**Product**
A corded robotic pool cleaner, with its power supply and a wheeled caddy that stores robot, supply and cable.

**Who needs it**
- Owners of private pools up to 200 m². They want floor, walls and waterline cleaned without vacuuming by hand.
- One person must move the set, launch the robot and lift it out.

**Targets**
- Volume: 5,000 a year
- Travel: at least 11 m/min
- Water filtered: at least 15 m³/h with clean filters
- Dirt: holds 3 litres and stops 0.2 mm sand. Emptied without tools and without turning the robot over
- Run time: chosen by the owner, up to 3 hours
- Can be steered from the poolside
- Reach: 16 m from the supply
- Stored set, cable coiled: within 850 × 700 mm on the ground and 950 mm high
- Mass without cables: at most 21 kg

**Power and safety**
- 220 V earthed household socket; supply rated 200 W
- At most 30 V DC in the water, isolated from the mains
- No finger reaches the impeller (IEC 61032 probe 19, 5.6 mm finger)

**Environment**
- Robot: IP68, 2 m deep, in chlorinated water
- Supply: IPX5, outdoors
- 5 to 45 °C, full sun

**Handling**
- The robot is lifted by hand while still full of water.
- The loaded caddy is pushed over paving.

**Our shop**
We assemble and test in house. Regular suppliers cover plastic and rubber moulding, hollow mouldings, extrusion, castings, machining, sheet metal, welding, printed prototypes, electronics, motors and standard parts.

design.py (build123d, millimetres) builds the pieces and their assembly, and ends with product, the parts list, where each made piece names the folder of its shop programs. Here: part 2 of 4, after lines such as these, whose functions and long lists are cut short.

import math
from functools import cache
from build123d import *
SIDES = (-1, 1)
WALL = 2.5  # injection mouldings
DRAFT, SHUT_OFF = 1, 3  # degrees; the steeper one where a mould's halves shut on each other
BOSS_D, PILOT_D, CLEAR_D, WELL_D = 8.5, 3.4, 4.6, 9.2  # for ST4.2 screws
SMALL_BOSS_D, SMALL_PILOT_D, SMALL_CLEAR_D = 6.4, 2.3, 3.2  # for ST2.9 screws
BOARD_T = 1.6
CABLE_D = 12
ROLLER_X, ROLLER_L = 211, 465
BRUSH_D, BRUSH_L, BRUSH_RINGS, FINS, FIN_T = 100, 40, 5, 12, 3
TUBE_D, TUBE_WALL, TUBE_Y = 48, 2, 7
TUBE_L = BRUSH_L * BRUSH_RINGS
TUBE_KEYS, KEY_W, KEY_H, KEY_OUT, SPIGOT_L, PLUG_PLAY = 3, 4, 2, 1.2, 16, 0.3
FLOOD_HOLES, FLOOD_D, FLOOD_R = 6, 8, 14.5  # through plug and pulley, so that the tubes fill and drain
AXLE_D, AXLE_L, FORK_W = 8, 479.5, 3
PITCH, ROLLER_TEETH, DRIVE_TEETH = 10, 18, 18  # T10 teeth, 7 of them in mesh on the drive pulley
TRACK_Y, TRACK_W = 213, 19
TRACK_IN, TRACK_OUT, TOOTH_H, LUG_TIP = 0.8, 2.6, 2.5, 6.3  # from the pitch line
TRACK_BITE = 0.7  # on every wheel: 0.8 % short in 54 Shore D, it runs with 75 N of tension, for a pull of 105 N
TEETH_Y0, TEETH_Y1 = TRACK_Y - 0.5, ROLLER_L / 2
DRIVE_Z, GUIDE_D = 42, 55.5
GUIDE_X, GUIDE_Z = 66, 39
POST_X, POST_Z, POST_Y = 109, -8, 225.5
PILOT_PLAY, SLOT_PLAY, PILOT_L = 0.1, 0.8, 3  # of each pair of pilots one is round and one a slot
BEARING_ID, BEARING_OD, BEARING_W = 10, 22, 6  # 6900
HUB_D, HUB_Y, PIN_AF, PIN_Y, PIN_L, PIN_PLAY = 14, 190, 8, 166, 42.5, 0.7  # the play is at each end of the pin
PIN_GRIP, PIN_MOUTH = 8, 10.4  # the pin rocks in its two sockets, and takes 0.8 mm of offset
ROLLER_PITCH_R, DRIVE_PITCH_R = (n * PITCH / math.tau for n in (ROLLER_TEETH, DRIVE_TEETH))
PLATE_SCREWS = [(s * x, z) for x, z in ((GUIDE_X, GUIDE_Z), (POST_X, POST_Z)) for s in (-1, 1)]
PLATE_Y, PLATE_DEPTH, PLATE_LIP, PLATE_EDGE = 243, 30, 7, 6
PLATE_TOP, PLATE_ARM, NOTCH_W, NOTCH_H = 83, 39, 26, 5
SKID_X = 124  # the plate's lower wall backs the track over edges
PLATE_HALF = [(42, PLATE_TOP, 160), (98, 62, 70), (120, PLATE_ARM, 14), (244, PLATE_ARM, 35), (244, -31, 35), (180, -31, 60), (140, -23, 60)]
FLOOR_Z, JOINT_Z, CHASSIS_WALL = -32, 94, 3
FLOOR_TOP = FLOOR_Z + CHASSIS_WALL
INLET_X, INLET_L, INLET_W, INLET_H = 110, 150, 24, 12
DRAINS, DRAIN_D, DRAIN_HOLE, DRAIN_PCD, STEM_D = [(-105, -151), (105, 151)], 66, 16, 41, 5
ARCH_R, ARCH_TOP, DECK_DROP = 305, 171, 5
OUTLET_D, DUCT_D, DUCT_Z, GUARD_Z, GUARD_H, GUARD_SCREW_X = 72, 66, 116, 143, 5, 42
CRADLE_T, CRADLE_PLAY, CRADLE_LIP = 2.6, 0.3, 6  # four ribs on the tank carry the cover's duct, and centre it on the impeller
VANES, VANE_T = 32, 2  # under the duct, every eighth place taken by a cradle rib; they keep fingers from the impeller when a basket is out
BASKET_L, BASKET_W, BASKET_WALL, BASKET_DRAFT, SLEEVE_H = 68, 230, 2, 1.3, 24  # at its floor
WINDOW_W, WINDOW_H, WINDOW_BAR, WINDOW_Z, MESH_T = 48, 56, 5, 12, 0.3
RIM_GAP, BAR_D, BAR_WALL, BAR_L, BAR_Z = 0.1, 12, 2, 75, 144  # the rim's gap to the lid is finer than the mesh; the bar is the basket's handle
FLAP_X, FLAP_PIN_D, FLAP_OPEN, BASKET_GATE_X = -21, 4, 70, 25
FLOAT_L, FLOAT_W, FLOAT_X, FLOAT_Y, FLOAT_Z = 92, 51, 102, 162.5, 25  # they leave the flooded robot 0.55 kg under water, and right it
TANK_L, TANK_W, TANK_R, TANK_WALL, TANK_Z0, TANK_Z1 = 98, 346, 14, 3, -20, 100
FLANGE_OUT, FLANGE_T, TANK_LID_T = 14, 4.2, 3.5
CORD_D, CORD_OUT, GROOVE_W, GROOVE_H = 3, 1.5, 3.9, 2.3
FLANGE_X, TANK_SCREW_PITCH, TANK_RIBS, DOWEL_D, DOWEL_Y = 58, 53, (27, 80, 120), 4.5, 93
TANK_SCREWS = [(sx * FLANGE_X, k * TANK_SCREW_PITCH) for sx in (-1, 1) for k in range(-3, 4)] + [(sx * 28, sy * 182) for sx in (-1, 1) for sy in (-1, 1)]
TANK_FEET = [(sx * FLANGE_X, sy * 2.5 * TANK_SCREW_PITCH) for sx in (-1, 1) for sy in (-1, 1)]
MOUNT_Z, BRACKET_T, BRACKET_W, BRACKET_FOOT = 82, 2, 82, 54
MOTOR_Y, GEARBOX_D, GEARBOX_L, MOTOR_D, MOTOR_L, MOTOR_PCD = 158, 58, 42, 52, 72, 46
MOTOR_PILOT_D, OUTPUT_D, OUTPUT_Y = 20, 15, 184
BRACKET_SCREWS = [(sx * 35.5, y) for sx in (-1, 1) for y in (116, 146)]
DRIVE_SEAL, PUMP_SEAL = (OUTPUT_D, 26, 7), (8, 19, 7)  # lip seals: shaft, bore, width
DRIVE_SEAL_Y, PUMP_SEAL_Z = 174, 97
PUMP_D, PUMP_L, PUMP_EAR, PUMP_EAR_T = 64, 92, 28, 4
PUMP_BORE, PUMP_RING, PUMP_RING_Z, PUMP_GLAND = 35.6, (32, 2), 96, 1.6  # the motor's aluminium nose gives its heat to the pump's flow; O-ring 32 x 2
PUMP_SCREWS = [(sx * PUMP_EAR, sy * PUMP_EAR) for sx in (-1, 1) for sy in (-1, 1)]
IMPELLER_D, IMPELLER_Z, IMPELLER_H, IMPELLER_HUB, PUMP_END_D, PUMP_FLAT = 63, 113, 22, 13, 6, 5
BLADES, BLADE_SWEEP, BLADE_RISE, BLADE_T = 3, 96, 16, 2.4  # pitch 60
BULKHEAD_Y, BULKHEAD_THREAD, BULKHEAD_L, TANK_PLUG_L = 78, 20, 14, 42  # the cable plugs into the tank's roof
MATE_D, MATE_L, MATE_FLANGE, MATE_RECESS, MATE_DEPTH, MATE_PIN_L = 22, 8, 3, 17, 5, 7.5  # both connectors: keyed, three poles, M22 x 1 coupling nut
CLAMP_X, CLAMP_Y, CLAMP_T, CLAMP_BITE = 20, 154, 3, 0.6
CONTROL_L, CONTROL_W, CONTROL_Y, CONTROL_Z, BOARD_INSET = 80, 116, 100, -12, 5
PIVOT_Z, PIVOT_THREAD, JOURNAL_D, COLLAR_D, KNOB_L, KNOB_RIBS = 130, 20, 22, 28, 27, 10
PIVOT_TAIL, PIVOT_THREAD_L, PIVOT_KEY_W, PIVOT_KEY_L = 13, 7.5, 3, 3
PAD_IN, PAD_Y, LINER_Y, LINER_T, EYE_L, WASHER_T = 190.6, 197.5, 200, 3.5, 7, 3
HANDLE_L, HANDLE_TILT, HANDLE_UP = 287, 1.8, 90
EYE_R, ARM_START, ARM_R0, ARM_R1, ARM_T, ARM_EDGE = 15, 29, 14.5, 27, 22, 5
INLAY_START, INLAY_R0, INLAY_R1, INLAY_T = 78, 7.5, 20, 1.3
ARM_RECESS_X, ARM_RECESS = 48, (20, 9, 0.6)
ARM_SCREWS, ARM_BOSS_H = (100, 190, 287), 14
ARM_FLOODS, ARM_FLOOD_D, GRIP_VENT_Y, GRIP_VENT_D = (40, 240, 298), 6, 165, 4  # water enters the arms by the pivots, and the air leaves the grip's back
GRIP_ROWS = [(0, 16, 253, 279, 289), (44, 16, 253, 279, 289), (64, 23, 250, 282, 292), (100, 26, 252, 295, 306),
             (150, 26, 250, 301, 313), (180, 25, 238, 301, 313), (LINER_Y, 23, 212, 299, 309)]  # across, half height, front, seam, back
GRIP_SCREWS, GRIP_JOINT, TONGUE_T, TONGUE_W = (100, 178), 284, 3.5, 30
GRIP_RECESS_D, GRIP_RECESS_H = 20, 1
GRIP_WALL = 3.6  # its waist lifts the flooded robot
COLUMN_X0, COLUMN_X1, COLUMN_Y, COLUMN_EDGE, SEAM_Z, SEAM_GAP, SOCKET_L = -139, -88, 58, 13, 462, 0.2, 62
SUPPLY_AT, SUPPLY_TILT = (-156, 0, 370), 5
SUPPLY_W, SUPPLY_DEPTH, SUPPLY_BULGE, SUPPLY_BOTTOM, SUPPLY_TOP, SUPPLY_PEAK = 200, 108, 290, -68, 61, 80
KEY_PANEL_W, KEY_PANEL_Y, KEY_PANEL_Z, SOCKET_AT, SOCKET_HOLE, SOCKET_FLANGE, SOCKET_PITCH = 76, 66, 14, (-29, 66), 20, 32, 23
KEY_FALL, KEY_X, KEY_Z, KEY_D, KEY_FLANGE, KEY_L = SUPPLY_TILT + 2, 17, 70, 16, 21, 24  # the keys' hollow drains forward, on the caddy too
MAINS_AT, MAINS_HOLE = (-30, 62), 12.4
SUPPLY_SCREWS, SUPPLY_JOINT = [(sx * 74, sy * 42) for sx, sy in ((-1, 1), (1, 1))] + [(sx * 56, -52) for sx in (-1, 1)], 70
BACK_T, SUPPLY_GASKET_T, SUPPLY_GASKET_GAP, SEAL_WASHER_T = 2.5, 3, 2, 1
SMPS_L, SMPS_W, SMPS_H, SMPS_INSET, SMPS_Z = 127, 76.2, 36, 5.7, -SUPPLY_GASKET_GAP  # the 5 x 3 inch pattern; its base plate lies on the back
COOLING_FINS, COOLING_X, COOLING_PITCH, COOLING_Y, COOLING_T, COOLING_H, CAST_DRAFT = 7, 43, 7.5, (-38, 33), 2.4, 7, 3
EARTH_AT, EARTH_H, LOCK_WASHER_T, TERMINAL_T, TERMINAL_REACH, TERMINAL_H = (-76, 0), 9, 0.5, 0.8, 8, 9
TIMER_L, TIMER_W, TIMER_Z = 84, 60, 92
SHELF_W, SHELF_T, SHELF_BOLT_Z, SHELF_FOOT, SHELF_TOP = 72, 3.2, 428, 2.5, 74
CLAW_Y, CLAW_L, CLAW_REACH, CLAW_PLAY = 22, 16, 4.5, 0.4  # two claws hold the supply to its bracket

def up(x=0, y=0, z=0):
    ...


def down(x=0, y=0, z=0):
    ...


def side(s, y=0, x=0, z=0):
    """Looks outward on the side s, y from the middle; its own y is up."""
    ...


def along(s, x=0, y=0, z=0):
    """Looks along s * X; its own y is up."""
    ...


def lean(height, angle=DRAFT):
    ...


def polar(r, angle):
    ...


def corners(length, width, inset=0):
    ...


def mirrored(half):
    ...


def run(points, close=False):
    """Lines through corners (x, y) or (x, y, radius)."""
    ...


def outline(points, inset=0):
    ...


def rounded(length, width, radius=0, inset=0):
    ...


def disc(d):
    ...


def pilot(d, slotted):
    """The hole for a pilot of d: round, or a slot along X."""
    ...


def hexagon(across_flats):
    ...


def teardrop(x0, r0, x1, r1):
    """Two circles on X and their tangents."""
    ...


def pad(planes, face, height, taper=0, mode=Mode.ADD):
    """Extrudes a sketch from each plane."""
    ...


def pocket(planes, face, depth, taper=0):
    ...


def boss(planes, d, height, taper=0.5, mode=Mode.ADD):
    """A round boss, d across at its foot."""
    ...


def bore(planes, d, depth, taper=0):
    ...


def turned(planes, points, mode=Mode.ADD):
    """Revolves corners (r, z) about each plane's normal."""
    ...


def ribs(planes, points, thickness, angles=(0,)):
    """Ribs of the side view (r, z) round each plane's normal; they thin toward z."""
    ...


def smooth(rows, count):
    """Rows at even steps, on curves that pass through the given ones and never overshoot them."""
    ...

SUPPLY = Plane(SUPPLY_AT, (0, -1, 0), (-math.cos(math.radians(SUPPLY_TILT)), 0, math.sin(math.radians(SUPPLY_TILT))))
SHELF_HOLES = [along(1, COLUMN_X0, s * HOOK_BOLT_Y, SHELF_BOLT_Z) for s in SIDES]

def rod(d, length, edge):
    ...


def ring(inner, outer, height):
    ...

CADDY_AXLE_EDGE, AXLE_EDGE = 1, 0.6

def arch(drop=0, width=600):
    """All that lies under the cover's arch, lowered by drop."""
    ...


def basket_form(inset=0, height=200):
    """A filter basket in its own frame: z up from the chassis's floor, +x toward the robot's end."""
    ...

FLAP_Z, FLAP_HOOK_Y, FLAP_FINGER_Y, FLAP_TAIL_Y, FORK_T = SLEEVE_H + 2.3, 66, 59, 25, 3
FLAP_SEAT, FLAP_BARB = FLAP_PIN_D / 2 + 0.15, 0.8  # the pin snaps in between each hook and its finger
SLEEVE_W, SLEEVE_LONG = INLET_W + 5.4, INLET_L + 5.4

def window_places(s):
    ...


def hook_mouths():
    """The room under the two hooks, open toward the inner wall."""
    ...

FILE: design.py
def make_filter_basket():
    """Its rim follows the shut lid, which holds it down."""
    with BuildPart() as part:
        add(basket_form())
        add(basket_form(BASKET_WALL), mode=Mode.SUBTRACT)
        add(arch(WALL + RIM_GAP).moved(Pos(-INLET_X, 0, -FLOOR_TOP)), mode=Mode.INTERSECT)
        pad(up(z=1), rounded(SLEEVE_W + 4, SLEEVE_LONG + 4, 8.7), SLEEVE_H - 1, DRAFT)
        pocket(up(), rounded(SLEEVE_W, SLEEVE_LONG, 6.7), SLEEVE_H + 1, DRAFT)
        for s in SIDES:
            pocket(window_places(s), rounded(WINDOW_W, WINDOW_H, 3), 4)
            tip = FLAP_PIN_D - FLAP_BARB - FLAP_SEAT
            hook = [(-1.6, 1), (5.4, 1), (4.7, FLAP_Z + 5), (3, FLAP_Z + 5), (tip, FLAP_Z + 3), (tip - 0.1, FLAP_Z), (-1.2, FLAP_Z)]
            finger = [(-6, 1), (0.3 - FLAP_SEAT, 1), (-FLAP_SEAT, FLAP_Z + 3), (-3.4, FLAP_Z + 5), (-4.6, FLAP_Z + 5)]
            ribs(up(FLAP_X, s * FLAP_HOOK_Y), hook, FORK_T)
            ribs(up(FLAP_X, s * FLAP_FINGER_Y), finger, FORK_T)
        add(hook_mouths(), mode=Mode.SUBTRACT)
        bore(along(1, -BAR_L, 0, BAR_Z), BAR_D + 0.1, 2 * BAR_L)
    return part.part


def make_filter_handle():
    return ring(BAR_D - 2 * BAR_WALL, BAR_D, BAR_L)


def make_filter_mesh():
    """It lies on the inside of a basket's wall, over its eight windows."""
    height = 2 * WINDOW_H + WINDOW_BAR
    with BuildPart() as part:
        pad(up(0, WINDOW_Z + height / 2), rounded(4 * WINDOW_W + 3 * WINDOW_BAR + 6, height + 6), MESH_T)
    return part.part


def make_inlet_flap():
    """Its origin is on the pin; the leaf lies on the basket's sleeve, and two tails meet the sleeve's wall before it stands upright."""
    drop, length, width = FLAP_Z - SLEEVE_H, SLEEVE_W + 7.5, SLEEVE_LONG + 3
    wall = lambda z: -FLAP_X - SLEEVE_W / 2 - 2 + lean(FLAP_Z + z - 1)
    toe, heel = (tuple(Vector(wall(z), z).rotate(Axis.Z, -FLAP_OPEN))[:2] for z in (-9, -7))
    with BuildPart() as part:
        pad(up(length / 2, 0, -drop), rounded(length, width, 2), drop)
        pocket([up(0, s * (FLAP_HOOK_Y + FLAP_FINGER_Y) / 2, -5) for s in SIDES], rounded(12.6, FLAP_HOOK_Y - FLAP_FINGER_Y + FORK_T + 0.4), 10)
        ribs([down(0, s * FLAP_TAIL_Y) for s in SIDES], [(x, -z) for x, z in ((0, 0), (toe[0] - 0.5, 0), toe, heel, (0, -1.8))], FORK_T)
        boss(side(1, -width / 2), FLAP_PIN_D, width, 0)
    return part.part


def make_drain_flap():
    """An umbrella valve: its stem is pulled through the chassis's floor."""
    r, top = STEM_D / 2, CHASSIS_WALL
    with BuildPart() as part:
        turned(up(), [(0, -2.2), (8, -2.2), (DRAIN_D / 2, -1.3), (DRAIN_D / 2, 0), (r, 0), (r, top), (r + 0.7, top), (r + 0.7, top + 0.6), (1.4, top + 4), (0, top + 4)])
    return part.part


def make_float():
    """Closed-cell foam; its arched top is stuck under the hood."""
    with BuildPart() as part:
        pad(up(FLOAT_X, 0, FLOAT_Z), rounded(FLOAT_L, FLOAT_W, 12), ARCH_TOP - FLOAT_Z, 1.5)
        add(arch(DECK_DROP + WALL), mode=Mode.INTERSECT)
        fillet([e for e in part.edges() if e.bounding_box().min.Z > FLOAT_Z + 1], 8)
    return part.part


# ---------------------------------------------------------------- side drives and rollers: z outward, y up


@cache
def plate_form(inset=0):
    with BuildPart() as form:
        pad(up(z=-PLATE_DEPTH), outline(mirrored(PLATE_HALF), inset - 0.3), PLATE_DEPTH - inset, DRAFT)
        fillet(form.edges().group_by(Axis.Z)[-1], PLATE_EDGE - inset)
    return form.part


def plate_relief():
    """Where the side plate's wall stops short, round the rollers; between them it stays, as a skid with ramped ends."""
    edge = PLATE_HALF[-1][1]
    view = [(SKID_X, 20), (ROLLER_X + 3, 20), (ROLLER_X + 3, 150), (330, 150), (330, -100), (SKID_X - 18, -100), (SKID_X - 18, edge - 5), (SKID_X, edge + 1)]
    with BuildPart() as relief:
        for s in SIDES:
            pad(up(z=-PLATE_DEPTH - 1), outline([(s * x, z) for x, z in view]), PLATE_DEPTH + 1 - PLATE_LIP, SHUT_OFF)
    return relief.part


def plate_notch():
    with BuildPart() as notch:
        pad(down(), outline(mirrored([(NOTCH_W / 2 - 3, NOTCH_H - PLATE_TOP, 6), (NOTCH_W / 2 + 5, -PLATE_TOP - 6)])), PLATE_DEPTH, SHUT_OFF)
    return notch.part


def make_side_plate():
    wells, depth = [down(x, z) for x, z in PLATE_SCREWS], PLATE_Y - POST_Y
    with BuildPart() as part:
        add(plate_form())
        add(plate_form(WALL), mode=Mode.SUBTRACT)
        add(plate_relief(), mode=Mode.SUBTRACT)
        add(plate_notch(), mode=Mode.SUBTRACT)
        boss([p.offset(1) for p in wells], WELL_D + 4, depth - 1, 1.5)
        for s in SIDES:  # collars on the two lower posts locate the plate
            boss(down(s * POST_X, POST_Z, -1), WELL_D + 5.6, depth + PILOT_L - 1)
            pocket(down(s * POST_X, POST_Z, -depth), pilot(BEARING_ID, s > 0), PILOT_L)
        bore(wells, WELL_D, depth - WALL, 0.7)
        bore(wells, CLEAR_D, depth)
        sockets = [down(s * ROLLER_X, 0, -WALL) for s in SIDES]  # for the roller axles
        turned(sockets, [(AXLE_D / 2 + 0.05, -1), (6.5, -1), (6.3, 13.5), (4.8, 13.5), (AXLE_D / 2 + 0.15, 12.8)])
        shoulder = PLATE_Y - TEETH_Y1 - WALL  # spigot for the drive pulley's bearing
        turned(down(0, DRIVE_Z, -WALL), [(2.9, -1), (6.5, -1), (6.3, shoulder), (4.99, shoulder), (4.99, shoulder + 5.5), (4.47, shoulder + BEARING_W), (3.2, shoulder + BEARING_W)])
        ribs([*sockets, down(0, DRIVE_Z, -WALL)], [(5.5, -1), (26, -1), (26, 2), (16, 5), (5.5, 6)], 1.5, range(30, 360, 60))  # against the track's tension
        ribs(down(0, 0, -WALL), [(-200, -1), (200, -1), (200, 4), (-200, 4)], 1.5)
    return part.part


@cache
def track_way():
    """The pitch line as moulded, from the top of the drive pulley round by +X."""
    guide = GUIDE_D / 2 + LUG_TIP
    wheels = [(0, DRIVE_Z, DRIVE_PITCH_R), (GUIDE_X, GUIDE_Z, -guide), (ROLLER_X, 0, ROLLER_PITCH_R), (-ROLLER_X, 0, ROLLER_PITCH_R), (-GUIDE_X, GUIDE_Z, -guide)]
    wheels, normals = [(x, y, r - math.copysign(TRACK_BITE, r)) for x, y, r in wheels], []
    for a, b in zip(wheels, wheels[1:] + wheels[:1]):
        heading = math.atan2(b[1] - a[1], b[0] - a[0])
        normals.append(math.degrees(heading + math.acos((a[2] - b[2]) / math.dist(a[:2], b[:2]))))
    return [(x, y, r, normals[k - 1], normals[k]) for k, (x, y, r) in enumerate(wheels)]


def track_line(out=0):
    edges, way = [], track_way()
    spot = lambda w, angle: Vector(*w[:2]) + Vector(*polar(w[2] + out, angle))
    for w, following in zip(way, way[1:] + way[:1]):
        turn = -((w[3] - w[4]) % 360) if w[2] > 0 else (w[4] - w[3]) % 360
        edges += [Edge.make_three_point_arc(spot(w, w[3]), spot(w, w[3] + turn / 2), spot(w, w[4])), Edge.make_line(spot(w, w[4]), spot(following, w[4]))]
    return edges


@cache
def track_teeth():
    """Where each tooth lies, x along the track and y outward; the first is on top of the drive pulley."""
    edges = track_line()
    total = sum(e.length for e in edges)
    count, places = 2 * round(total / PITCH / 2), []
    for k in range(count):
        s = (edges[0].length / 2 + k * total / count) % total
        for edge in edges:
            if s <= edge.length:
                break
            s -= edge.length
        places.append(Plane(edge @ (s / edge.length), edge % (s / edge.length), (0, 0, 1)))
    return places


def make_track():
    """As moulded: it is shorter than the way round its wheels, and is stretched on."""
    with BuildPart() as part:
        with BuildSketch():
            add(Face(Wire(track_line(TRACK_OUT))))
            add(Face(Wire(track_line(-TRACK_IN))), mode=Mode.SUBTRACT)
            tooth = outline(mirrored([(1.7, -TRACK_IN - TOOTH_H), (2.7, 0)]))
            lug = outline(mirrored([(4, 0), (2.6, LUG_TIP - 0.1)]))
            add([p * tooth for p in track_teeth()] + [p * lug for p in track_teeth()[::2]])
        extrude(amount=TRACK_W, dir=(0, 0, 1))
    return part.part


def toothed(teeth):
    """A T10 pulley's outline, with a groove on +Y."""
    tip, root = teeth * PITCH / math.tau - TRACK_IN - 0.05, teeth * PITCH / math.tau - TRACK_IN - TOOTH_H - 0.5
    mouth, floor, step = math.degrees(3.1 / tip), math.degrees(2 / root), 360 / teeth
    edges = []
    for angle in (90 + k * step for k in range(teeth)):
        groove = [polar(tip, angle - mouth), polar(root, angle - floor), polar(root, angle + floor), polar(tip, angle + mouth)]
        edges += [*run(groove).edges(), Edge.make_three_point_arc(groove[-1], polar(tip, angle + step / 2), polar(tip, angle + step - mouth))]
    return Face(Wire(edges)), root


TEETH_W, PULLEY_WEB, BEAD_H = TEETH_Y1 - TEETH_Y0, 2.6, 1.4


def bearing_seat(z):
    """Corners (r, z) from the mouth down to the shoulder at z; the bearing snaps in behind a bead."""
    r, top = BEARING_OD / 2 - 0.02, z + BEARING_W
    return [(r + 0.3, top + BEAD_H), (r - 0.4, top + 0.7), (r - 0.4, top + 0.4), (r, top), (r, z), (r - 1.2, z)]


DRIVE_FLANGE_D = 2 * DRIVE_PITCH_R + 5


def make_drive_pulley():
    """z = 0 on its web. Its flange guides the track's outer edge, as the rollers' guide the inner; the hub runs in the chassis's wall."""
    teeth, root = toothed(DRIVE_TEETH)
    seat, hub, top = TEETH_W - BEARING_W, TEETH_Y0 - HUB_Y, TEETH_W + PULLEY_WEB
    with BuildPart() as part:
        pad(down(z=TEETH_W), teeth, top, 0.5)
        boss(up(z=TEETH_W), DRIVE_FLANGE_D, PULLEY_WEB, 0)
        bore(down(z=top), 2 * root - 3.6, top, 0.5)
        turned(up(), [(9.4, 0), (13.3, 0), (13.1, TEETH_W + BEAD_H), *bearing_seat(seat)])
        ribs(up(), [(12.5, 0), (root - 1, 0), (root - 1, seat), (12.5, seat)], 1.6, range(0, 360, 60))
        turned(down(), [(0, 0), (HUB_D / 2 + 0.2, 0), (HUB_D / 2, hub - 0.6), (HUB_D / 2 - 0.6, hub), (0, hub)])
        pocket(up(z=-hub), hexagon(PIN_AF + 0.6), hub - PULLEY_WEB, 0.5)
    return part.part


def flood_holes(z):
    return [up(*polar(FLOOD_R, (k + 0.5) * 360 / FLOOD_HOLES), z) for k in range(FLOOD_HOLES)]


def keyed_spigot(plane, root=1):
    """Goes into the roller tube, with a slot for each of its keys; its hub runs on the axle."""
    r = TUBE_D / 2 - TUBE_WALL
    turned(plane, [(r - 2.6, -1), (r - 0.3, -1), (r - 0.3, 3), (r - 0.45, SPIGOT_L - 1), (r - 1, SPIGOT_L), (r - 2.4, SPIGOT_L)])
    pocket([Plane(plane.location * Rot(0, 0, k * 360 / TUBE_KEYS) * Pos(r - 1, 0, SPIGOT_L) * Rot(180, 0, 0)) for k in range(TUBE_KEYS)], rounded(6, KEY_W + 0.6), SPIGOT_L, 0.5)
    boss(plane.offset(-1), AXLE_D + 5.2, SPIGOT_L + 1)
    ribs(plane, [(5.5, -root), (r - 1.5, -root), (r - 1.5, SPIGOT_L - 4), (5.5, SPIGOT_L - 4)], 1.7, [(k + 0.5) * 360 / TUBE_KEYS for k in range(TUBE_KEYS)])


def make_roller_pulley():
    """z = 0 at the flange's outer face."""
    teeth, root = toothed(ROLLER_TEETH)
    hub, collar = PLATE_Y - WALL - 14 - TEETH_Y0, TEETH_Y0 - TUBE_Y - TUBE_L
    with BuildPart() as part:
        pad(up(), teeth, TEETH_W, 0.5)
        bore(down(z=TEETH_W), 2 * root - 3.4, TEETH_W, 0.5)
        boss(down(), 2 * ROLLER_PITCH_R + 7, PULLEY_WEB, 0)
        boss(up(), AXLE_D + 5.2, hub)
        ribs(up(), [(5.5, 0), (root - 1, 0), (root - 1, hub - 3), (5.5, hub - 3)], 1.7, range(0, 360, 60))
        turned(down(z=-PULLEY_WEB), [(TUBE_D / 2 - 4.6, 0), (TUBE_D / 2 - 1, 0), (TUBE_D / 2 - 1, collar - PULLEY_WEB), (TUBE_D / 2 - 4.6, collar - PULLEY_WEB)])
        boss(down(), AXLE_D + 5.2, collar, 0)
        keyed_spigot(down(z=-collar), collar - 1)
        bore(down(z=hub), AXLE_D + 0.6, hub + PULLEY_WEB / 2, 0.5)
        bore(up(z=-collar - SPIGOT_L), AXLE_D + 0.7, collar + SPIGOT_L - PULLEY_WEB / 2, 0.5)
        bore(flood_holes(-PULLEY_WEB), FLOOD_D, PULLEY_WEB)
    return part.part


def make_roller_plug():
    """z = 0 where the tube ends; its nose runs beside the chassis's fork."""
    nose = TUBE_Y - FORK_W / 2 - PLUG_PLAY
    with BuildPart() as part:
        boss(down(), TUBE_D + 4, WALL, 0)
        boss(down(), AXLE_D + 5.2, nose)
        keyed_spigot(up())
        bore(down(z=SPIGOT_L), AXLE_D + 0.7, SPIGOT_L + nose, 0.5)
        bore(flood_holes(-WALL), FLOOD_D, WALL)
    return part.part


def make_roller_tube():
    """An extruded profile; its keys drive the brush rings outside, and take the pulley inside."""
    with BuildPart() as part:
        with BuildSketch():
            Circle(TUBE_D / 2)
            Circle(TUBE_D / 2 - TUBE_WALL, mode=Mode.SUBTRACT)
            with PolarLocations(TUBE_D / 2 + (KEY_OUT - TUBE_WALL - KEY_H) / 2, TUBE_KEYS):
                Rectangle(KEY_H + TUBE_WALL + KEY_OUT, KEY_W)
        extrude(amount=TUBE_L)
    return part.part


def make_brush_ring():
    """Two staggered rows of fins on a sleeve that is stretched over the tube."""
    r0, r1, half = TUBE_D / 2 - 0.8, BRUSH_D / 2, BRUSH_L / 2
    fin = outline([(r0 + 1, -FIN_T / 2 - 0.4), (r1, -FIN_T / 2 + 0.3), (r1, FIN_T / 2 - 0.3), (r0 + 1, FIN_T / 2 + 0.4)])
    with BuildPart() as part:
        turned(up(), [(r0, -half), (r0 + 3.8, -half), (r0 + 3.8, half), (r0, half)])
        pad([up().rotated((0, 0, k * 360 / FINS)) for k in range(FINS)], fin, half - 1.5)
        pad([down().rotated((0, 0, (k + 0.5) * 360 / FINS)) for k in range(FINS)], fin, half - 1.5)
        pocket([up(z=-half).rotated((0, 0, k * 360 / TUBE_KEYS)) for k in range(TUBE_KEYS)], up(TUBE_D / 2) * rounded(2 * KEY_OUT, KEY_W), BRUSH_L)
    return part.part


def make_guide_wheel():
    """z = 0 at its inner face."""
    r, seat = GUIDE_D / 2, POST_Y - BEARING_W - TEETH_Y0
    with BuildPart() as part:
        turned(up(), [(r - 2.2, 0), (r - 0.1, 0), (r, seat), (r - 0.15, TEETH_W), (r - 2.2, TEETH_W), (r - 2.5, seat), (13.6, seat),
                      (13.4, seat + BEARING_W + BEAD_H), *bearing_seat(seat), (9.8, seat - WALL), (r - 2.5, seat - WALL)])
    return part.part


def make_roller_axle():
    return rod(AXLE_D, AXLE_L, AXLE_EDGE)


def make_drive_pin():
    """Hexagon bar, from the gearmotor's socket into the drive pulley."""
    with BuildPart() as part:
        pad(up(), hexagon(PIN_AF), PIN_L)
        turned(up(), [(0, 0), (PIN_AF / 2 - 0.4, 0), (5, 1.4), (5, PIN_L - 1.4), (PIN_AF / 2 - 0.4, PIN_L), (0, PIN_L)], Mode.INTERSECT)
    return part.part


# ---------------------------------------------------------------- motor tank

CEILING = TANK_Z1 - TANK_WALL


def tank_form(inset=0):
    with BuildPart() as form:
        pad(up(z=TANK_Z0), rounded(TANK_L, TANK_W, TANK_R, inset), TANK_Z1 - TANK_Z0 - inset, DRAFT)
        fillet(form.edges().group_by(Axis.Z)[-1], 5 - inset)
    return form.part


def cord_line(grow):
    return rounded(TANK_L, TANK_W, TANK_R, -CORD_OUT - grow)


def flange_face():
    return rounded(TANK_L + 2 * FLANGE_OUT, TANK_W + 2 * FLANGE_OUT, 16)


DOWELS = [Plane((FLANGE_X, s * DOWEL_Y, TANK_Z0), (0, 1, 0), (0, 0, 1)) for s in SIDES]
PUMP_COLLAR_L = 12


def make_motor_tank():
    height, seal_end = TANK_Z1 - TANK_Z0, DRIVE_SEAL_Y + DRIVE_SEAL[2]
    with BuildPart() as part:
        add(tank_form())
        pad(up(z=TANK_Z0), flange_face(), FLANGE_T, DRAFT)
        boss([up(x, y, TANK_Z0 + 1) for x, y in TANK_SCREWS + TANK_FEET], BOSS_D - 0.3, 14)
        for s in SIDES:
            wall = TANK_L / 2
            rib = [(wall - 2.5, 1), (wall + 8, 1), (wall + 1, height - 12), (wall - 3, height - 12)]
            ribs([up(0, t * y, TANK_Z0) for y in TANK_RIBS for t in SIDES], rib, 3.2, (90 - 90 * s,))
            boss(side(s, TANK_W / 2 - 3, 0, DRIVE_Z), DRIVE_SEAL[1] + 6, seal_end - TANK_W / 2 + 3, DRAFT)
        posts, high = [up(s * CLAMP_X, CLAMP_Y, TANK_Z1 - 1) for s in SIDES], PIVOT_Z - CLAMP_T - TANK_Z1 + 1
        boss(posts, BOSS_D, high)
        ribs(posts, [(-30, 0), (11, 0), (11, 2), (3, high - 1), (-3, high - 1), (-30, 2)], 2.6, (90,))  # gussets along the cable's pull
        seat, inner, outer = DUCT_Z - CRADLE_PLAY - TANK_Z1, DUCT_D / 2, DUCT_D / 2 + WALL + CRADLE_PLAY
        cradle = [(inner - 2, -1), (outer + 5.5, -1), (outer + 4, seat + CRADLE_LIP), (outer + 1.5, seat + CRADLE_LIP), (outer + 0.1, seat + CRADLE_LIP / 2), (outer, seat), (inner, seat)]
        ribs(up(z=TANK_Z1), cradle, CRADLE_T, range(0, 360, 90))
        vane = [(inner - 0.3, -1), (inner + 6, -1), (inner + 5.7, seat), (inner, seat)]
        ribs(up(z=TANK_Z1), vane, VANE_T, [k * 360 / VANES for k in range(VANES) if k % (VANES // 4)])
        add(tank_form(TANK_WALL), mode=Mode.SUBTRACT)
        mounts = BRACKET_SCREWS + [(x, -y) for x, y in BRACKET_SCREWS] + PUMP_SCREWS
        boss([down(x, y, CEILING + 1) for x, y in mounts], BOSS_D - 0.3, CEILING + 1 - MOUNT_Z)
        boss(down(z=CEILING + 1), PUMP_BORE + 6, PUMP_COLLAR_L - 2, DRAFT)
        bore([up(x, y, MOUNT_Z) for x, y in mounts], PILOT_D + 0.1, CEILING + 1 - MOUNT_Z, 0.5)
        bore([up(x, y, TANK_Z0) for x, y in TANK_SCREWS + TANK_FEET], PILOT_D + 0.1, 16, 0.5)
        bore([down(s * CLAMP_X, CLAMP_Y, PIVOT_Z) for s in SIDES], PILOT_D + 0.1, PIVOT_Z - TANK_Z1 - 0.5, 0.5)
        add(Solid.extrude(up(z=TANK_Z0) * (cord_line(GROOVE_W / 2) - cord_line(-GROOVE_W / 2)).face(), (0, 0, GROOVE_H)), mode=Mode.SUBTRACT)
        for s in SIDES:
            seal_seat(side(-s, -seal_end, 0, DRIVE_Z), DRIVE_SEAL, MOTOR_PILOT_D + 0.1, 15)
        r = PUMP_BORE / 2  # with a long lead-in for the O-ring
        turned(down(z=TANK_Z1), [(0, 0), (r, 0), (r, PUMP_COLLAR_L - 4), (r + 1, PUMP_COLLAR_L), (0, PUMP_COLLAR_L)], Mode.SUBTRACT)
        bore(down(0, BULKHEAD_Y, TANK_Z1), BULKHEAD_THREAD + 0.3, TANK_WALL)
        for s, place in zip(SIDES, DOWELS):
            pocket(place, pilot(DOWEL_D + 0.1, s < 0), FLANGE_T, 0.5)
    return part.part


def seal_seat(plane, seal, through, depth):
    r, width = seal[1] / 2, seal[2]
    turned(plane, [(0, 0), (r + 0.5, 0), (r, 0.8), (r, width), (through / 2, width), (through / 2, depth), (0, depth)], Mode.SUBTRACT)


CONTROL_SCREWS = corners(CONTROL_L, CONTROL_W, BOARD_INSET)


def make_tank_lid():
    """z = 0 is the face that seals."""
    stand = CONTROL_Z - TANK_Z0
    with BuildPart() as part:
        pad(down(), flange_face(), TANK_LID_T, DRAFT)
        pad(up(), rounded(TANK_L, TANK_W, TANK_R, TANK_WALL + 0.3), 5, 4)
        pocket(down(z=5), rounded(TANK_L, TANK_W, TANK_R, TANK_WALL + 2.4), 5, DRAFT)
        ribs([up(0, y) for y in (-70, -22, 22)], [(-44, -1), (44, -1), (44, 4), (-44, 4)], 2)
        boss([up(x, y + CONTROL_Y, -1) for x, y in CONTROL_SCREWS], SMALL_BOSS_D, stand + 1)
        bore([down(x, y + CONTROL_Y, stand) for x, y in CONTROL_SCREWS], SMALL_PILOT_D, stand + 1, 0.5)
        bore([down(x, y) for x, y in TANK_SCREWS + TANK_FEET], CLEAR_D, TANK_LID_T)
        bore([down(FLANGE_X, s * DOWEL_Y) for s in SIDES], DOWEL_D + 1.2, TANK_LID_T)
    return part.part


def make_tank_gasket():
    way = cord_line(0).outer_wire()
    with BuildPart() as part:
        add(Solid.sweep(Plane(way @ 0, z_dir=way % 0) * disc(CORD_D), way))
    return part.part


MOTOR_SCREWS = [polar(MOTOR_PCD / 2, 45 + 90 * k) for k in range(4)]
BRACKET_DROP, BRACKET_BEND = 26, 2

def make_motor_bracket():
    """z = 0 is the face for the gearbox, round its shaft; the foot goes to the tank's ceiling."""
    top, t = MOUNT_Z - DRIVE_Z, BRACKET_T
    view = outline([(t, -BRACKET_DROP), (t, top, BRACKET_BEND + t), (-BRACKET_FOOT, top), (-BRACKET_FOOT, top - t), (0, top - t, BRACKET_BEND), (0, -BRACKET_DROP)])
    with BuildPart() as part:
        pad(Plane((BRACKET_W / 2, 0, 0), (0, 0, 1), (-1, 0, 0)), view, BRACKET_W)
        bore(up(), MOTOR_PILOT_D + 0.4, t)
        bore([up(x, y) for x, y in MOTOR_SCREWS], 4.5, t)
        bore([Plane((x, top, y - MOTOR_Y), z_dir=(0, -1, 0)) for x, y in BRACKET_SCREWS], CLEAR_D + 0.4, t)
    return part.part


def make_gearmotor():
    """z = 0 at its mounting face."""
    r0, r1, end = GEARBOX_D / 2, MOTOR_D / 2, -GEARBOX_L - MOTOR_L
    with BuildPart() as part:
        turned(up(), [(0, end), (17, end, 2), (17, end + 9), (r1, end + 9, 3), (r1, -GEARBOX_L), (r0, -GEARBOX_L, 1), (r0, 0, 1), (MOTOR_PILOT_D / 2, 0),
                      (MOTOR_PILOT_D / 2, DRIVE_SEAL_Y - MOTOR_Y - 1.5), (MOTOR_PILOT_D / 2 - 0.6, DRIVE_SEAL_Y - MOTOR_Y - 0.9), (0, DRIVE_SEAL_Y - MOTOR_Y - 0.9)])
        bore(up(z=-20), OUTPUT_D + 0.1, 40)
        bore([down(x, y) for x, y in MOTOR_SCREWS], 4, 10)
    return part.part


def make_gearmotor_shaft():
    end = OUTPUT_Y - MOTOR_Y
    with BuildPart() as part:
        turned(up(), [(0, -19.9), (OUTPUT_D / 2, -19.9), (OUTPUT_D / 2, end - 1.5), (OUTPUT_D / 2 - 0.8, end), (0, end)])
        pocket(down(z=end), hexagon(PIN_AF + 0.2), OUTPUT_Y - PIN_Y)
        bore(down(z=end), PIN_MOUTH, OUTPUT_Y - PIN_Y - PIN_GRIP)
    return part.part


def make_pump_motor():
    """z = 0 at its mounting face; its nose passes through the tank's roof, and holds the shaft seal."""
    r, nose, root = PUMP_D / 2, PUMP_BORE / 2 - 0.12, PUMP_BORE / 2 - PUMP_GLAND
    top, low, high = PUMP_SEAL_Z + PUMP_SEAL[2] - MOUNT_Z, *(PUMP_RING_Z - MOUNT_Z + s * 1.35 for s in SIDES)
    with BuildPart() as part:
        turned(up(), [(0, -PUMP_L), (13, -PUMP_L, 2), (13, 7 - PUMP_L), (r, 7 - PUMP_L, 4), (r, 0), (nose, 0), (nose, low), (root, low), (root, high), (nose, high), (nose, top, 1), (0, top)])
        seal_seat(down(z=top), PUMP_SEAL, 13, PUMP_SEAL[2] + 1)
        pad([down().rotated((0, 0, a)) for a in (45, -45)], rounded(2 * PUMP_EAR * math.sqrt(2) + 11, 11, 5.4), PUMP_EAR_T)
        bore([down(x, y) for x, y in PUMP_SCREWS], CLEAR_D, PUMP_EAR_T)
        bore(up(z=-80), 44.6, 70)
        bore(up(z=-12), PUMP_SEAL[0] + 0.1, 30)
    return part.part


PUMP_END = IMPELLER_H - 3  # the shaft's end, above its shoulder


def d_section(play=0):
    return (disc(PUMP_END_D + play) - up(PUMP_FLAT - PUMP_END_D / 2 + play / 2 + 5) * rounded(10, 10)).face()


def make_pump_rotor():
    """An 8 mm shaft, stepped to 6 mm with a flat, and tapped M3."""
    shoulder = IMPELLER_Z - MOUNT_Z
    with BuildPart() as part:
        turned(up(), [(0, -79.9), (22, -79.9), (22, -10.1), (PUMP_SEAL[0] / 2, -10.1), (PUMP_SEAL[0] / 2, shoulder - 0.5), (PUMP_SEAL[0] / 2 - 0.3, shoulder), (0, shoulder)])
        pad(up(z=shoulder), d_section(), PUMP_END)
        bore(down(z=shoulder + PUMP_END), 3, 9)
    return part.part


def blade(start, low, high, r0, r1):
    """A helical blade between two radii; low and high are heights above its middle line."""
    steps, sections = 8, []
    for k in range(steps + 1):
        angle, z = start - BLADE_SWEEP * k / steps, 4 + BLADE_RISE * k / steps
        sections.append(Wire.make_polygon([(*polar(r, angle), z + h) for r, h in ((r0, low), (r1, low), (r1, high), (r0, high))]))
    return Solid.make_loft(sections)


def under_blade(k):
    return blade(k * 360 / BLADES, -30, 0, IMPELLER_HUB / 2 - 1, IMPELLER_D / 2 + 6)


def make_impeller():
    """z = 0 on the shaft's shoulder. Turning anticlockwise from above, it lifts 60 mm of water a turn."""
    with BuildPart() as part:
        boss(up(), IMPELLER_HUB, IMPELLER_H, 0.6)
        add([blade(k * 360 / BLADES, -BLADE_T / 2, BLADE_T / 2, IMPELLER_HUB / 2 - 1.5, IMPELLER_D / 2) for k in range(BLADES)])
        with BuildPart(mode=Mode.PRIVATE) as flare:  # under the blades the hub is drafted the other way
            boss(up(), IMPELLER_HUB + 0.1, IMPELLER_H, -0.6)
        add([flare.part & under_blade(k) for k in range(BLADES)])
        pocket(up(), d_section(0.4), PUMP_END, 0.5)
        bore(up(), 3.4, IMPELLER_H)
    return part.part


def make_cable_clamp():
    """One of two like halves, z = 0 toward the other; together they grip the cable."""
    r, width = CABLE_D / 2 - CLAMP_BITE, 11
    with BuildPart() as part:
        pad(up(), rounded(2 * CLAMP_X + width, width, width / 2 - 0.1), CLAMP_T, DRAFT)
        with BuildPart(mode=Mode.PRIVATE) as bow:
            boss(side(1, -width), 2 * (r + CLAMP_T), 2 * width, 0)
            pad(up(), rounded(40, width), 20, DRAFT, Mode.INTERSECT)
        add(bow.part)
        bore(side(1, -width), 2 * r, 2 * width)
        turned([side(1, s * 2.2) for s in SIDES], [(0, -1.6), (r, -1.6), (r + 0.7, -0.9), (r + 0.7, 0.9), (r, 1.6), (0, 1.6)], Mode.SUBTRACT)  # three teeth stay
        bore([up(s * CLAMP_X) for s in SIDES], CLEAR_D, CLAMP_T)
    return part.part


def bare_board(length, width):
    with BuildPart() as part:
        pad(up(), rounded(length, width), BOARD_T)
        bore([up(x, y) for x, y in corners(length, width, BOARD_INSET)], SMALL_CLEAR_D, BOARD_T)
    return part.part


def make_control_board():
    return bare_board(CONTROL_L, CONTROL_W)


# ---------------------------------------------------------------- carry handle: x along the arm from its pivot, z outward


def make_arm_liner():
    """z = 0 is its inner face; the tongue goes into the grip."""
    with BuildPart() as part:
        pad(up(), teardrop(0, EYE_R - 0.8, HANDLE_L, ARM_R1), LINER_T, DRAFT)
        boss(up(), 2 * EYE_R - 1.6, EYE_L, DRAFT)
        boss([up(x, 0, 1) for x in ARM_SCREWS], BOSS_D, LINER_T + ARM_BOSS_H - 1)
        bore([down(x, 0, LINER_T + ARM_BOSS_H) for x in ARM_SCREWS], PILOT_D, ARM_BOSS_H + 1.5, 0.5)
        bore(down(z=EYE_L), JOURNAL_D + 0.5, EYE_L, 0.6)
        bore([down(x, 0, LINER_T) for x in ARM_FLOODS], ARM_FLOOD_D, LINER_T, DRAFT)
        reach = LINER_Y - GRIP_SCREWS[1]
        pad(down(GRIP_JOINT - TONGUE_T / 2, 0), rounded(TONGUE_T, TONGUE_W), reach + 9, 0.5)
        gussets = [down(GRIP_JOINT, s * (TONGUE_W / 2 - 1.6)) for s in SIDES]
        ribs(gussets, [(1, 0), (TONGUE_T + 15, 0), (TONGUE_T + 2, reach + 6), (1, reach + 6)], 2.4, (180,))
        bore(along(1, GRIP_JOINT - 20).shift_origin((GRIP_JOINT - 20, 0, -reach)), CLEAR_D, 20)
    return part.part


def arm_form(inset=0):
    with BuildPart() as form:
        pad(up(), teardrop(ARM_START, ARM_R0 - inset, HANDLE_L, ARM_R1 - inset), ARM_T - inset, DRAFT)
        fillet(form.edges().group_by(Axis.Z)[-1], ARM_EDGE - inset)
    return form.part


ARM_WALL = 3


def make_handle_arm():
    """z = 0 on the liner."""
    wells = [down(x, 0, ARM_T) for x in ARM_SCREWS]
    with BuildPart() as part:
        add(arm_form())
        add(arm_form(ARM_WALL), mode=Mode.SUBTRACT)
        boss([p.offset(1) for p in wells], WELL_D + 4, ARM_T - ARM_BOSS_H - 1)
        bore(wells, WELL_D, ARM_T - ARM_BOSS_H - WALL, DRAFT)
        bore(wells, CLEAR_D, ARM_T)
        pocket(down(z=ARM_T), teardrop(INLAY_START, INLAY_R0 + 0.2, HANDLE_L, INLAY_R1 + 0.2), INLAY_T)
        pocket(down(ARM_RECESS_X, 0, ARM_T), rounded(*ARM_RECESS[:2], 1.5), ARM_RECESS[2], 10)
    return part.part


def make_arm_inlay():
    with BuildPart() as part:
        pad(up(), teardrop(INLAY_START, INLAY_R0, HANDLE_L, INLAY_R1), INLAY_T + 0.2, 3)
    return part.part


def grip_rows():
    return smooth([(-y, *rest) for y, *rest in reversed(GRIP_ROWS[1:])] + GRIP_ROWS, 49)


@cache
def grip_form(s, inset=0):
    """The front (s = -1) or back of the grip, in the handle's frame: x along the arms, y across."""
    rows, sections = grip_rows(), []
    for k, (y, half, front, seam, back) in enumerate(rows):
        a, b = rows[max(k - 1, 0)], rows[min(k + 1, len(rows) - 1)]
        steep = lambda i: math.hypot(1, (b[i] - a[i]) / (b[0] - a[0]))
        half, crown = half - inset * steep(1), (front, back)[s > 0] - s * inset * steep(3 + s)
        seam -= s * bool(inset)
        y += math.copysign(bool(inset) and k in (0, len(rows) - 1), y)
        deep, flank, full = crown - seam, (0.975, 0.99)[s > 0], 0.82
        poles = [(0, 1), (0.55, flank), (1, full), (1, 0), (1, -full), (0.55, -flank), (0, -1)]
        spots = [Vector(seam + deep * u, y, half * v) for u, v in poles]
        sections.append(Wire([Edge.make_bezier(*spots[:4]), Edge.make_bezier(*spots[3:]), Edge.make_line(spots[-1], spots[0])]))
    return Solid.make_loft(sections)


GRIP_HOLES = [s * y for y in GRIP_SCREWS for s in SIDES]


def well_end(y):
    """The outer screws also pass through the tongues of the arms."""
    return GRIP_JOINT - (TONGUE_T if abs(y) == GRIP_SCREWS[1] else 0)


def make_grip_front():
    with BuildPart() as part:
        add(grip_form(-1))
        add(grip_form(-1, GRIP_WALL), mode=Mode.SUBTRACT)
        for y in GRIP_HOLES:
            end = well_end(y)
            with BuildPart(mode=Mode.PRIVATE) as well:
                boss(along(1, 220, y), WELL_D + 4.8, end - 220)
                add(grip_form(-1, WALL / 2), mode=Mode.INTERSECT)
            add(well.part)
            bore(along(1, 220, y), WELL_D + 0.8, end - WALL - 220, 0.5)
            bore(along(1, 220, y), CLEAR_D, 70)
        with BuildPart(mode=Mode.PRIVATE) as recesses:  # round the two inner wells
            boss([along(1, 240, s * GRIP_SCREWS[0]) for s in SIDES], GRIP_RECESS_D + 0.5, 25, DRAFT)
        add(recesses.part - grip_form(-1, GRIP_RECESS_H), mode=Mode.SUBTRACT)
    return part.part


def make_grip_back():
    with BuildPart() as part:
        add(grip_form(1))
        add(grip_form(1, GRIP_WALL), mode=Mode.SUBTRACT)
        for y in GRIP_HOLES:
            crown = min(grip_rows(), key=lambda r: abs(r[0] - y))[4] - 1.6
            boss(along(-1, crown, y), BOSS_D, crown - GRIP_JOINT)
            bore(along(1, GRIP_JOINT, y), PILOT_D, crown - GRIP_JOINT - 0.6, 0.5)
        bore([along(-1, GRIP_ROWS[4][4] + 2, k * GRIP_VENT_Y) for k in (-1, 0, 1)], GRIP_VENT_D + 0.4, 45, 0.5)
    return part.part


PIVOT_TIP = LINER_Y + EYE_L + 3 + KNOB_L
GUARD_WIRE, GUARD_D, GUARD_L, GUARD_SEAT, GUARD_PITCH = 1.5, 16, 62, 8, 4.5  # bend guard, its close coils an M16 x 1.5 thread
GUARD_TAP_L, GUARD_DRILL_L = 11, 13
CABLE_RING = (CABLE_D, 1.5)  # O-ring at the bottom of the guard's hole; it closes the gap beside the cable
PIVOT_COLLAR, PIVOT_L, PIVOT_BORE = LINER_Y + EYE_L + 0.05 - PAD_Y, PIVOT_TIP - PAD_Y, CABLE_D + 0.8


def pivot(end_d):
    """z = 0 at the shoulder that seats on the hood."""
    collar, tail, r = PIVOT_COLLAR, -PIVOT_TAIL, end_d / 2
    with BuildPart() as part:
        turned(up(), [(0, tail), (PIVOT_THREAD / 2 - 0.8, tail), (PIVOT_THREAD / 2, tail + 0.8), (PIVOT_THREAD / 2, 0), (JOURNAL_D / 2 - 0.1, 0), (JOURNAL_D / 2, collar),
                      (COLLAR_D / 2 - 0.5, collar), (COLLAR_D / 2 - 0.6, collar + 3, 1.5), (r + 0.8, collar + 3), (r, PIVOT_L, 2), (0, PIVOT_L)])
        ribs(up(z=collar + 2), [(r - 0.5, 0), (r + 2.6, 0), (r + 1.2, KNOB_L - 9), (r - 0.5, KNOB_L - 9)], 1.8, range(0, 360, 360 // KNOB_RIBS))
        with BuildPart(mode=Mode.PRIVATE) as keys:  # they keep the handle from turning the pivot loose
            pad([down().rotated((0, 0, a)) for a in (0, 90)], rounded(JOURNAL_D, PIVOT_KEY_W), PIVOT_KEY_L)
            boss(down(), JOURNAL_D - 0.2, PIVOT_KEY_L, 0, Mode.INTERSECT)
        add(keys.part)
        bore(up(z=tail), PIVOT_BORE + 0.9, collar + 1 - tail, 1)
    return part.part


def make_pivot():
    with BuildPart() as part:
        add(pivot(16))
        bore(up(z=PIVOT_COLLAR), PIVOT_BORE - 0.4, KNOB_L, 1.5)  # blind, so that no water passes the filters here
    return part.part


def make_cable_pivot(tapped=True):
    with BuildPart() as part:
        add(pivot(21))
        bore(down(z=PIVOT_L), PIVOT_BORE + 0.6, KNOB_L + 4, 0.6)
        if tapped:
            bore(down(z=PIVOT_L), GUARD_D - GUARD_WIRE, GUARD_DRILL_L)
            bore(down(z=PIVOT_L), GUARD_D, GUARD_TAP_L)
    return part.part


def make_friction_washer():
    return ring(JOURNAL_D + 0.4, 2 * EYE_R - 1.4, WASHER_T)  # squeezed by a sixth


# ---------------------------------------------------------------- power supply


def supply_corners(top, narrow=0):
    half = SUPPLY_W / 2 - narrow
    return mirrored([(half - 22, SUPPLY_BOTTOM + narrow, 14), (half, SUPPLY_BOTTOM + 12 + narrow, 12), (half, 48 - narrow, 8), (54 - narrow, top, 8)])


def supply_section(top, inset=0, narrow=0):
    return outline(supply_corners(top, narrow), inset)


def key_floor(z):
    return KEY_PANEL_Y - lean(z - KEY_PANEL_Z, KEY_FALL)


@cache
def supply_form(inset=0):
    stations = [(0, SUPPLY_PEAK), (26, SUPPLY_PEAK - 2), (62, SUPPLY_TOP + 3), (120, SUPPLY_TOP - 1)]
    with BuildPart() as form:
        add(Solid.make_loft([up(z=z) * supply_section(top, inset, lean(z)).outer_wire() for z, top in stations], ruled=True))
        add(Solid.make_cylinder(SUPPLY_BULGE - inset, 400, Plane((0, -200, SUPPLY_DEPTH - SUPPLY_BULGE), (0, 0, -1), (0, 1, 0))), mode=Mode.INTERSECT)
        fillet(form.faces().sort_by(Axis.Z)[-1].edges(), 5 - inset)
        hollow = [up(0, key_floor(z), z) * outline(mirrored([(w / 2, 0, 9), (w / 2 + 4, 60)]), -inset).outer_wire() for z, w in ((KEY_PANEL_Z - inset, KEY_PANEL_W), (130, KEY_PANEL_W + 6))]
        add(Solid.make_loft(hollow, ruled=True), mode=Mode.SUBTRACT)  # the keys lie in a hollow of the top
    return form.part


TIMER_SCREWS = corners(TIMER_L, TIMER_W, BOARD_INSET)
SMPS_SCREWS = corners(SMPS_L, SMPS_W, SMPS_INSET)


def supply_wall(s, y, z):
    """The outside of a side wall."""
    return Plane((s * (SUPPLY_W / 2 - lean(z)), y, z), (0, 1, 0), (s, 0, lean(1)))


SOCKET, MAINS = supply_wall(1, *SOCKET_AT), supply_wall(-1, *MAINS_AT)
KEYS = [Plane((s * KEY_X, key_floor(KEY_Z), KEY_Z), (1, 0, 0), (0, 1, lean(1, KEY_FALL))) for s in SIDES]  # cycle and power
SOCKET_SCREWS = [Plane(SOCKET.location * Pos(x, y)) for x, y in corners(SOCKET_PITCH, SOCKET_PITCH)]
CASE_HOLES = {"+X": [(along(1, *tuple(p.origin)), d) for p, d in [(SOCKET, SOCKET_HOLE), *((p, 3.4) for p in SOCKET_SCREWS)]],
              "-X": [(along(-1, *tuple(MAINS.origin)), MAINS_HOLE)],
              "+Y": [(side(1, p.origin.Y, p.origin.X, KEY_Z - lean(WALL / 2, KEY_FALL)), KEY_D + 0.6) for p in KEYS]}


def front_z(x):
    return SUPPLY_DEPTH - SUPPLY_BULGE + math.sqrt(SUPPLY_BULGE**2 - x**2)


def make_supply_case():
    with BuildPart() as part:
        add(supply_form())
        add(supply_form(WALL), mode=Mode.SUBTRACT)
        for spots, z, d, pilot in ((SUPPLY_SCREWS, SUPPLY_JOINT, BOSS_D, PILOT_D), (TIMER_SCREWS, TIMER_Z, SMALL_BOSS_D, SMALL_PILOT_D)):
            for x, y in spots:
                root = front_z(x) - WALL / 2 - 0.3
                boss(down(x, y, root), d, root - z)
                bore(up(x, y, z), pilot, root - z - 0.6, 0.5)
        for holes in CASE_HOLES.values():
            for plane, d in holes:
                bore(plane.offset(-4), d, 6)
    return part.part


def claw_room():
    """Where the edges of the bracket's plate slide in behind the claws; it widens upward, and runs out as a shallow groove."""
    half, deep, start = SHELF_W / 2 + CLAW_PLAY, SHELF_T + CLAW_PLAY, CLAW_Y - CLAW_L / 2

    def section(s, y):
        flare, sink = lean(y - start, 2.5), lean(y - start, BACK_WELL_DRAFT)
        inner, outer = s * (half - CLAW_REACH - 2 - flare), s * (half + flare)
        return Wire.make_polygon([(inner, y, sink), (outer, y, sink), (outer, y, -deep - flare), (inner, y, -deep - flare)])

    return [Solid.make_loft([section(s, start), section(s, SUPPLY_PEAK + 35)], ruled=True) for s in SIDES]


BACK_WELL_D, BACK_WELL_DRAFT = 13, 1.2
BACK_TAPS = [*((down(x, y, BACK_T), 3, 0.5, 7) for x, y in SMPS_SCREWS), (down(*EARTH_AT, BACK_T + EARTH_H), 4, 0.7, 8.4)]  # place, size, pitch, depth


def make_supply_back(tapped=True):
    """The module's heat sink. z = 0 is its outer face; deep wells take the screws to the case's front."""
    reach, (y0, y1) = SUPPLY_JOINT + BACK_Z, COOLING_Y
    with BuildPart() as part:
        pad(up(), supply_section(SUPPLY_PEAK), BACK_T)
        pad(up(z=BACK_T), supply_section(SUPPLY_PEAK, WALL + 0.5), 4, 5)
        pocket(up(z=BACK_T), supply_section(SUPPLY_PEAK, WALL + 2.7), 4, -5)
        wells = [up(x, y) for x, y in SUPPLY_SCREWS]
        boss([p.offset(1) for p in wells], BACK_WELL_D + 4.4, reach - 1, BACK_WELL_DRAFT)
        bore(wells, BACK_WELL_D, reach - WALL, BACK_WELL_DRAFT)
        bore([p.offset(reach - WALL) for p in wells], CLEAR_D + 0.3, WALL, CAST_DRAFT)
        fins = [down(s * (COOLING_X + k * COOLING_PITCH), (y0 + y1) / 2) for s in SIDES for k in range(COOLING_FINS)]
        pad(fins, rounded(COOLING_T, y1 - y0, 1), COOLING_H, CAST_DRAFT + 1)
        boss([down(x, y) for x, y in SMPS_SCREWS], 7, COOLING_H, CAST_DRAFT)
        boss(up(*EARTH_AT, BACK_T), 9, EARTH_H, CAST_DRAFT)
        outer_face, floor = (max((f for f in part.faces().filter_by(Axis.Z) if abs(f.center().Z - z) < 1e-3), key=lambda f: f.area) for z in (0, BACK_T))
        fillet([e for w in outer_face.inner_wires() for e in w.edges()] + list(floor.edges()), 0.8)
        bore(down(*EARTH_AT, BACK_T + EARTH_H), 3.1, EARTH_H - 1, CAST_DRAFT)
        pad([down(s * (SHELF_W / 2 + 1.5), -35) for s in SIDES], rounded(2, 30), 3, CAST_DRAFT + 1)  # they straddle the bracket
        pad([down(s * (SHELF_W / 2 + (3 - CLAW_REACH) / 2), CLAW_Y) for s in SIDES], rounded(CLAW_REACH + 3, CLAW_L), SHELF_T + CLAW_PLAY + WALL, CAST_DRAFT)
        add(claw_room(), mode=Mode.SUBTRACT)
        if tapped:
            for place, d, pitch, thread_l in BACK_TAPS:
                bore(place, d - pitch, thread_l + 1.5 * pitch)
                bore(place, d, thread_l)
    return part.part


BACK_Z = BACK_T + SUPPLY_GASKET_GAP  # how far the back's outer face lies behind the case's rim


def make_supply_gasket():
    """Closed-cell EPDM foam, squeezed by a third when the wells meet their bosses."""
    with BuildPart() as part:
        pad(up(), supply_section(SUPPLY_PEAK, 0.2), SUPPLY_GASKET_T)
        pocket(up(), supply_section(SUPPLY_PEAK, WALL + 0.2), SUPPLY_GASKET_T)
    return part.part


SHELF_LIP, SHELF_LIP_W, SHELF_ARM_W = 9, 30, 48


def shelf_core():
    """The room over the shelf, with the window in the plate through which it is moulded."""
    ends = ((-BACK_Z - SHELF_T, SHELF_ARM_W + 4, SHELF_LIP + 6), (SUPPLY_DEPTH + 0.6, SHELF_ARM_W - 9, SHELF_LIP))
    return Solid.make_loft([up(0, SUPPLY_BOTTOM + lean(z) + h / 2, z) * rounded(w, h).outer_wire() for z, w, h in ends], ruled=True)


def make_supply_bracket():
    """In the supply's frame: a plate on the column, and a shelf with a lip."""
    back, floor, reach = -BACK_Z - SHELF_T, SUPPLY_BOTTOM, SUPPLY_DEPTH + 0.6
    column = Plane(SUPPLY.to_local_coords(Vector(COLUMN_X0, 0, SUPPLY_AT[2])), (1, 0, 0), SUPPLY.to_local_coords(SUPPLY.origin - Vector(1, 0, 0)))
    with BuildPart() as part:
        half, neck, shoulder = SHELF_W / 2, SHELF_W / 2 - CLAW_REACH - 1, CLAW_Y + CLAW_L / 2
        pad(up(z=back), outline(mirrored([(half, floor - 4.5, 1), (half, shoulder, 2), (neck, shoulder + 2, 1), (neck, SHELF_TOP, 1)])), SHELF_T, DRAFT)
        add(Solid.make_loft([up(0, floor + lean(z) - t / 2, z) * rounded(w, t).outer_wire() for z, w, t in ((back, SHELF_ARM_W, 4.2), (reach + 3, SHELF_ARM_W - 14, 3))], ruled=True))
        pad(up(0, floor + SHELF_LIP / 2 + 0.5, reach), rounded(SHELF_LIP_W, SHELF_LIP - 1, 1), 3)
        add(shelf_core(), mode=Mode.SUBTRACT)
        wells = [down(*tuple(SUPPLY.to_local_coords(p.offset(-SHELF_FOOT).origin))[:2], -BACK_Z) for p in SHELF_HOLES]
        with BuildPart(mode=Mode.PRIVATE) as feet:
            boss([p.offset(1) for p in wells], WELL_D + 5.2, 20)
            for s in SIDES:
                ribs(down(s * 27.8, 0, back), [(-66, -1), (40, -1), (39.7, 14), (-65.7, 14)], 2.6, (90,))
            split(bisect_by=column, keep=Keep.TOP)
        add(feet.part)
        with BuildPart(mode=Mode.PRIVATE) as seats:  # square to the column
            boss(wells, WELL_D + 0.8, 20, DRAFT)
            split(bisect_by=column.offset(SHELF_FOOT), keep=Keep.TOP)
        add(seats.part, mode=Mode.SUBTRACT)
        bore(wells, CLEAR_D + 0.4, 20)
    return part.part


def make_timer_board():
    return bare_board(TIMER_L, TIMER_W)


# ---------------------------------------------------------------- standard parts and bought units


def pan_screw(d, length, head, high, tip=0):
    with BuildPart() as part:
        turned(up(), [(0, -length), (d / 2 - tip / 2 - 0.1, -length), (d / 2, tip + 0.1 - length), (d / 2, 0), (head / 2, 0), (head / 2, high, high / 2), (0, high)])
        pocket([down(z=high).rotated((0, 0, a)) for a in (0, 90)], rounded(head / 2, head / 8), high / 2)
    return part.part


def nut(d, across_flats, height, collar=0):
    with BuildPart() as part:
        pad(up(), hexagon(across_flats), height)
        if collar:
            turned(up(z=height), [(0, 0), (across_flats / 2 - 0.5, 0), (across_flats / 2 - 0.5, collar, 1.2), (0, collar)])
        bore(up(), d, height + collar)
    return part.part


def make_lip_seal(shaft, outer, width):
    """z = 0 is its back; two lips with grease between them."""
    r0, r1 = shaft / 2 - 0.25, outer / 2 + 0.15
    with BuildPart() as part:
        turned(up(), [(r0, 0), (r1, 0), (r1, width), (r1 - 1.5, width), (r1 - 1.5, 2), (r0 + 2, 2), (r0 + 2, width - 1), (r0, width - 1), (r0, width - 2.5), (r0 + 0.8, 3), (r0, 1)])
    return part.part


def o_ring(inner, cord):
    with BuildPart() as part:
        Torus((inner + cord) / 2, cord / 2)
    return part.part


def make_gland(thread, length, across_flats, height, cable):
    with BuildPart() as part:
        boss(down(), thread, length, 0)
        pad(up(), hexagon(across_flats), height / 6)
        boss(up(), thread - 0.8, height / 3, 0)
        pad(up(z=height / 4), hexagon(across_flats), height / 2)
        turned(up(), [(0, height / 2), (across_flats / 2, height / 2), (across_flats / 2, height, height / 5), (0, height)])
        bore(up(z=-length), cable, height + length)
    return part.part


MATE_Z, MATE_POLES = MATE_FLANGE + MATE_L, [polar(4.5, 60 + 120 * k) for k in range(3)]


def socket_mouth():
    """On a flange that starts at z = 0: a threaded boss, a recess with a key, and three contacts."""
    boss(up(), MATE_D, MATE_Z, 0)
    bore(down(z=MATE_Z), MATE_RECESS, MATE_DEPTH)
    pad(down(MATE_RECESS / 2, 0, MATE_Z), rounded(3, 2), MATE_DEPTH)
    bore([down(x, y, MATE_Z - MATE_DEPTH) for x, y in MATE_POLES], 2.5, MATE_PIN_L + 1)


def plug_end():
    """z = 0 at the sealed shoulder that the coupling nut draws onto the socket's boss; the nose and its pins point down."""
    nut_r, skirt, nose_r, nose = MATE_D / 2 + 2, 1 - MATE_L, MATE_RECESS / 2 - 0.1, MATE_DEPTH - 0.2
    turned(up(), [(0, 7), (nut_r, 7, 1), (nut_r, skirt, 0.8), (MATE_D / 2, skirt), (MATE_D / 2, 0), (nose_r, 0), (nose_r, -nose, 0.6), (0, -nose)])
    pocket(down(MATE_RECESS / 2), rounded(3.4, 2.3), nose)
    boss([down(x, y, -nose) for x, y in MATE_POLES], 2.4, MATE_PIN_L + 0.2, 0)


def make_output_socket():
    """A three-pole circular socket on a square flange."""
    with BuildPart() as part:
        pad(up(), rounded(SOCKET_FLANGE, SOCKET_FLANGE, 4), MATE_FLANGE)
        boss(down(), SOCKET_HOLE - 0.4, BULKHEAD_L, 0)
        socket_mouth()
        bore([up(x, y) for x, y in corners(SOCKET_PITCH, SOCKET_PITCH)], 3.2, MATE_FLANGE)
    return part.part


def make_tank_socket():
    """A potted bulkhead socket."""
    with BuildPart() as part:
        pad(up(), hexagon(27), MATE_FLANGE)
        boss(down(), BULKHEAD_THREAD, BULKHEAD_L, 0)
        socket_mouth()
    return part.part


TANK_SOCKET_Z = TANK_Z1 + 0.8 * SEAL_WASHER_T
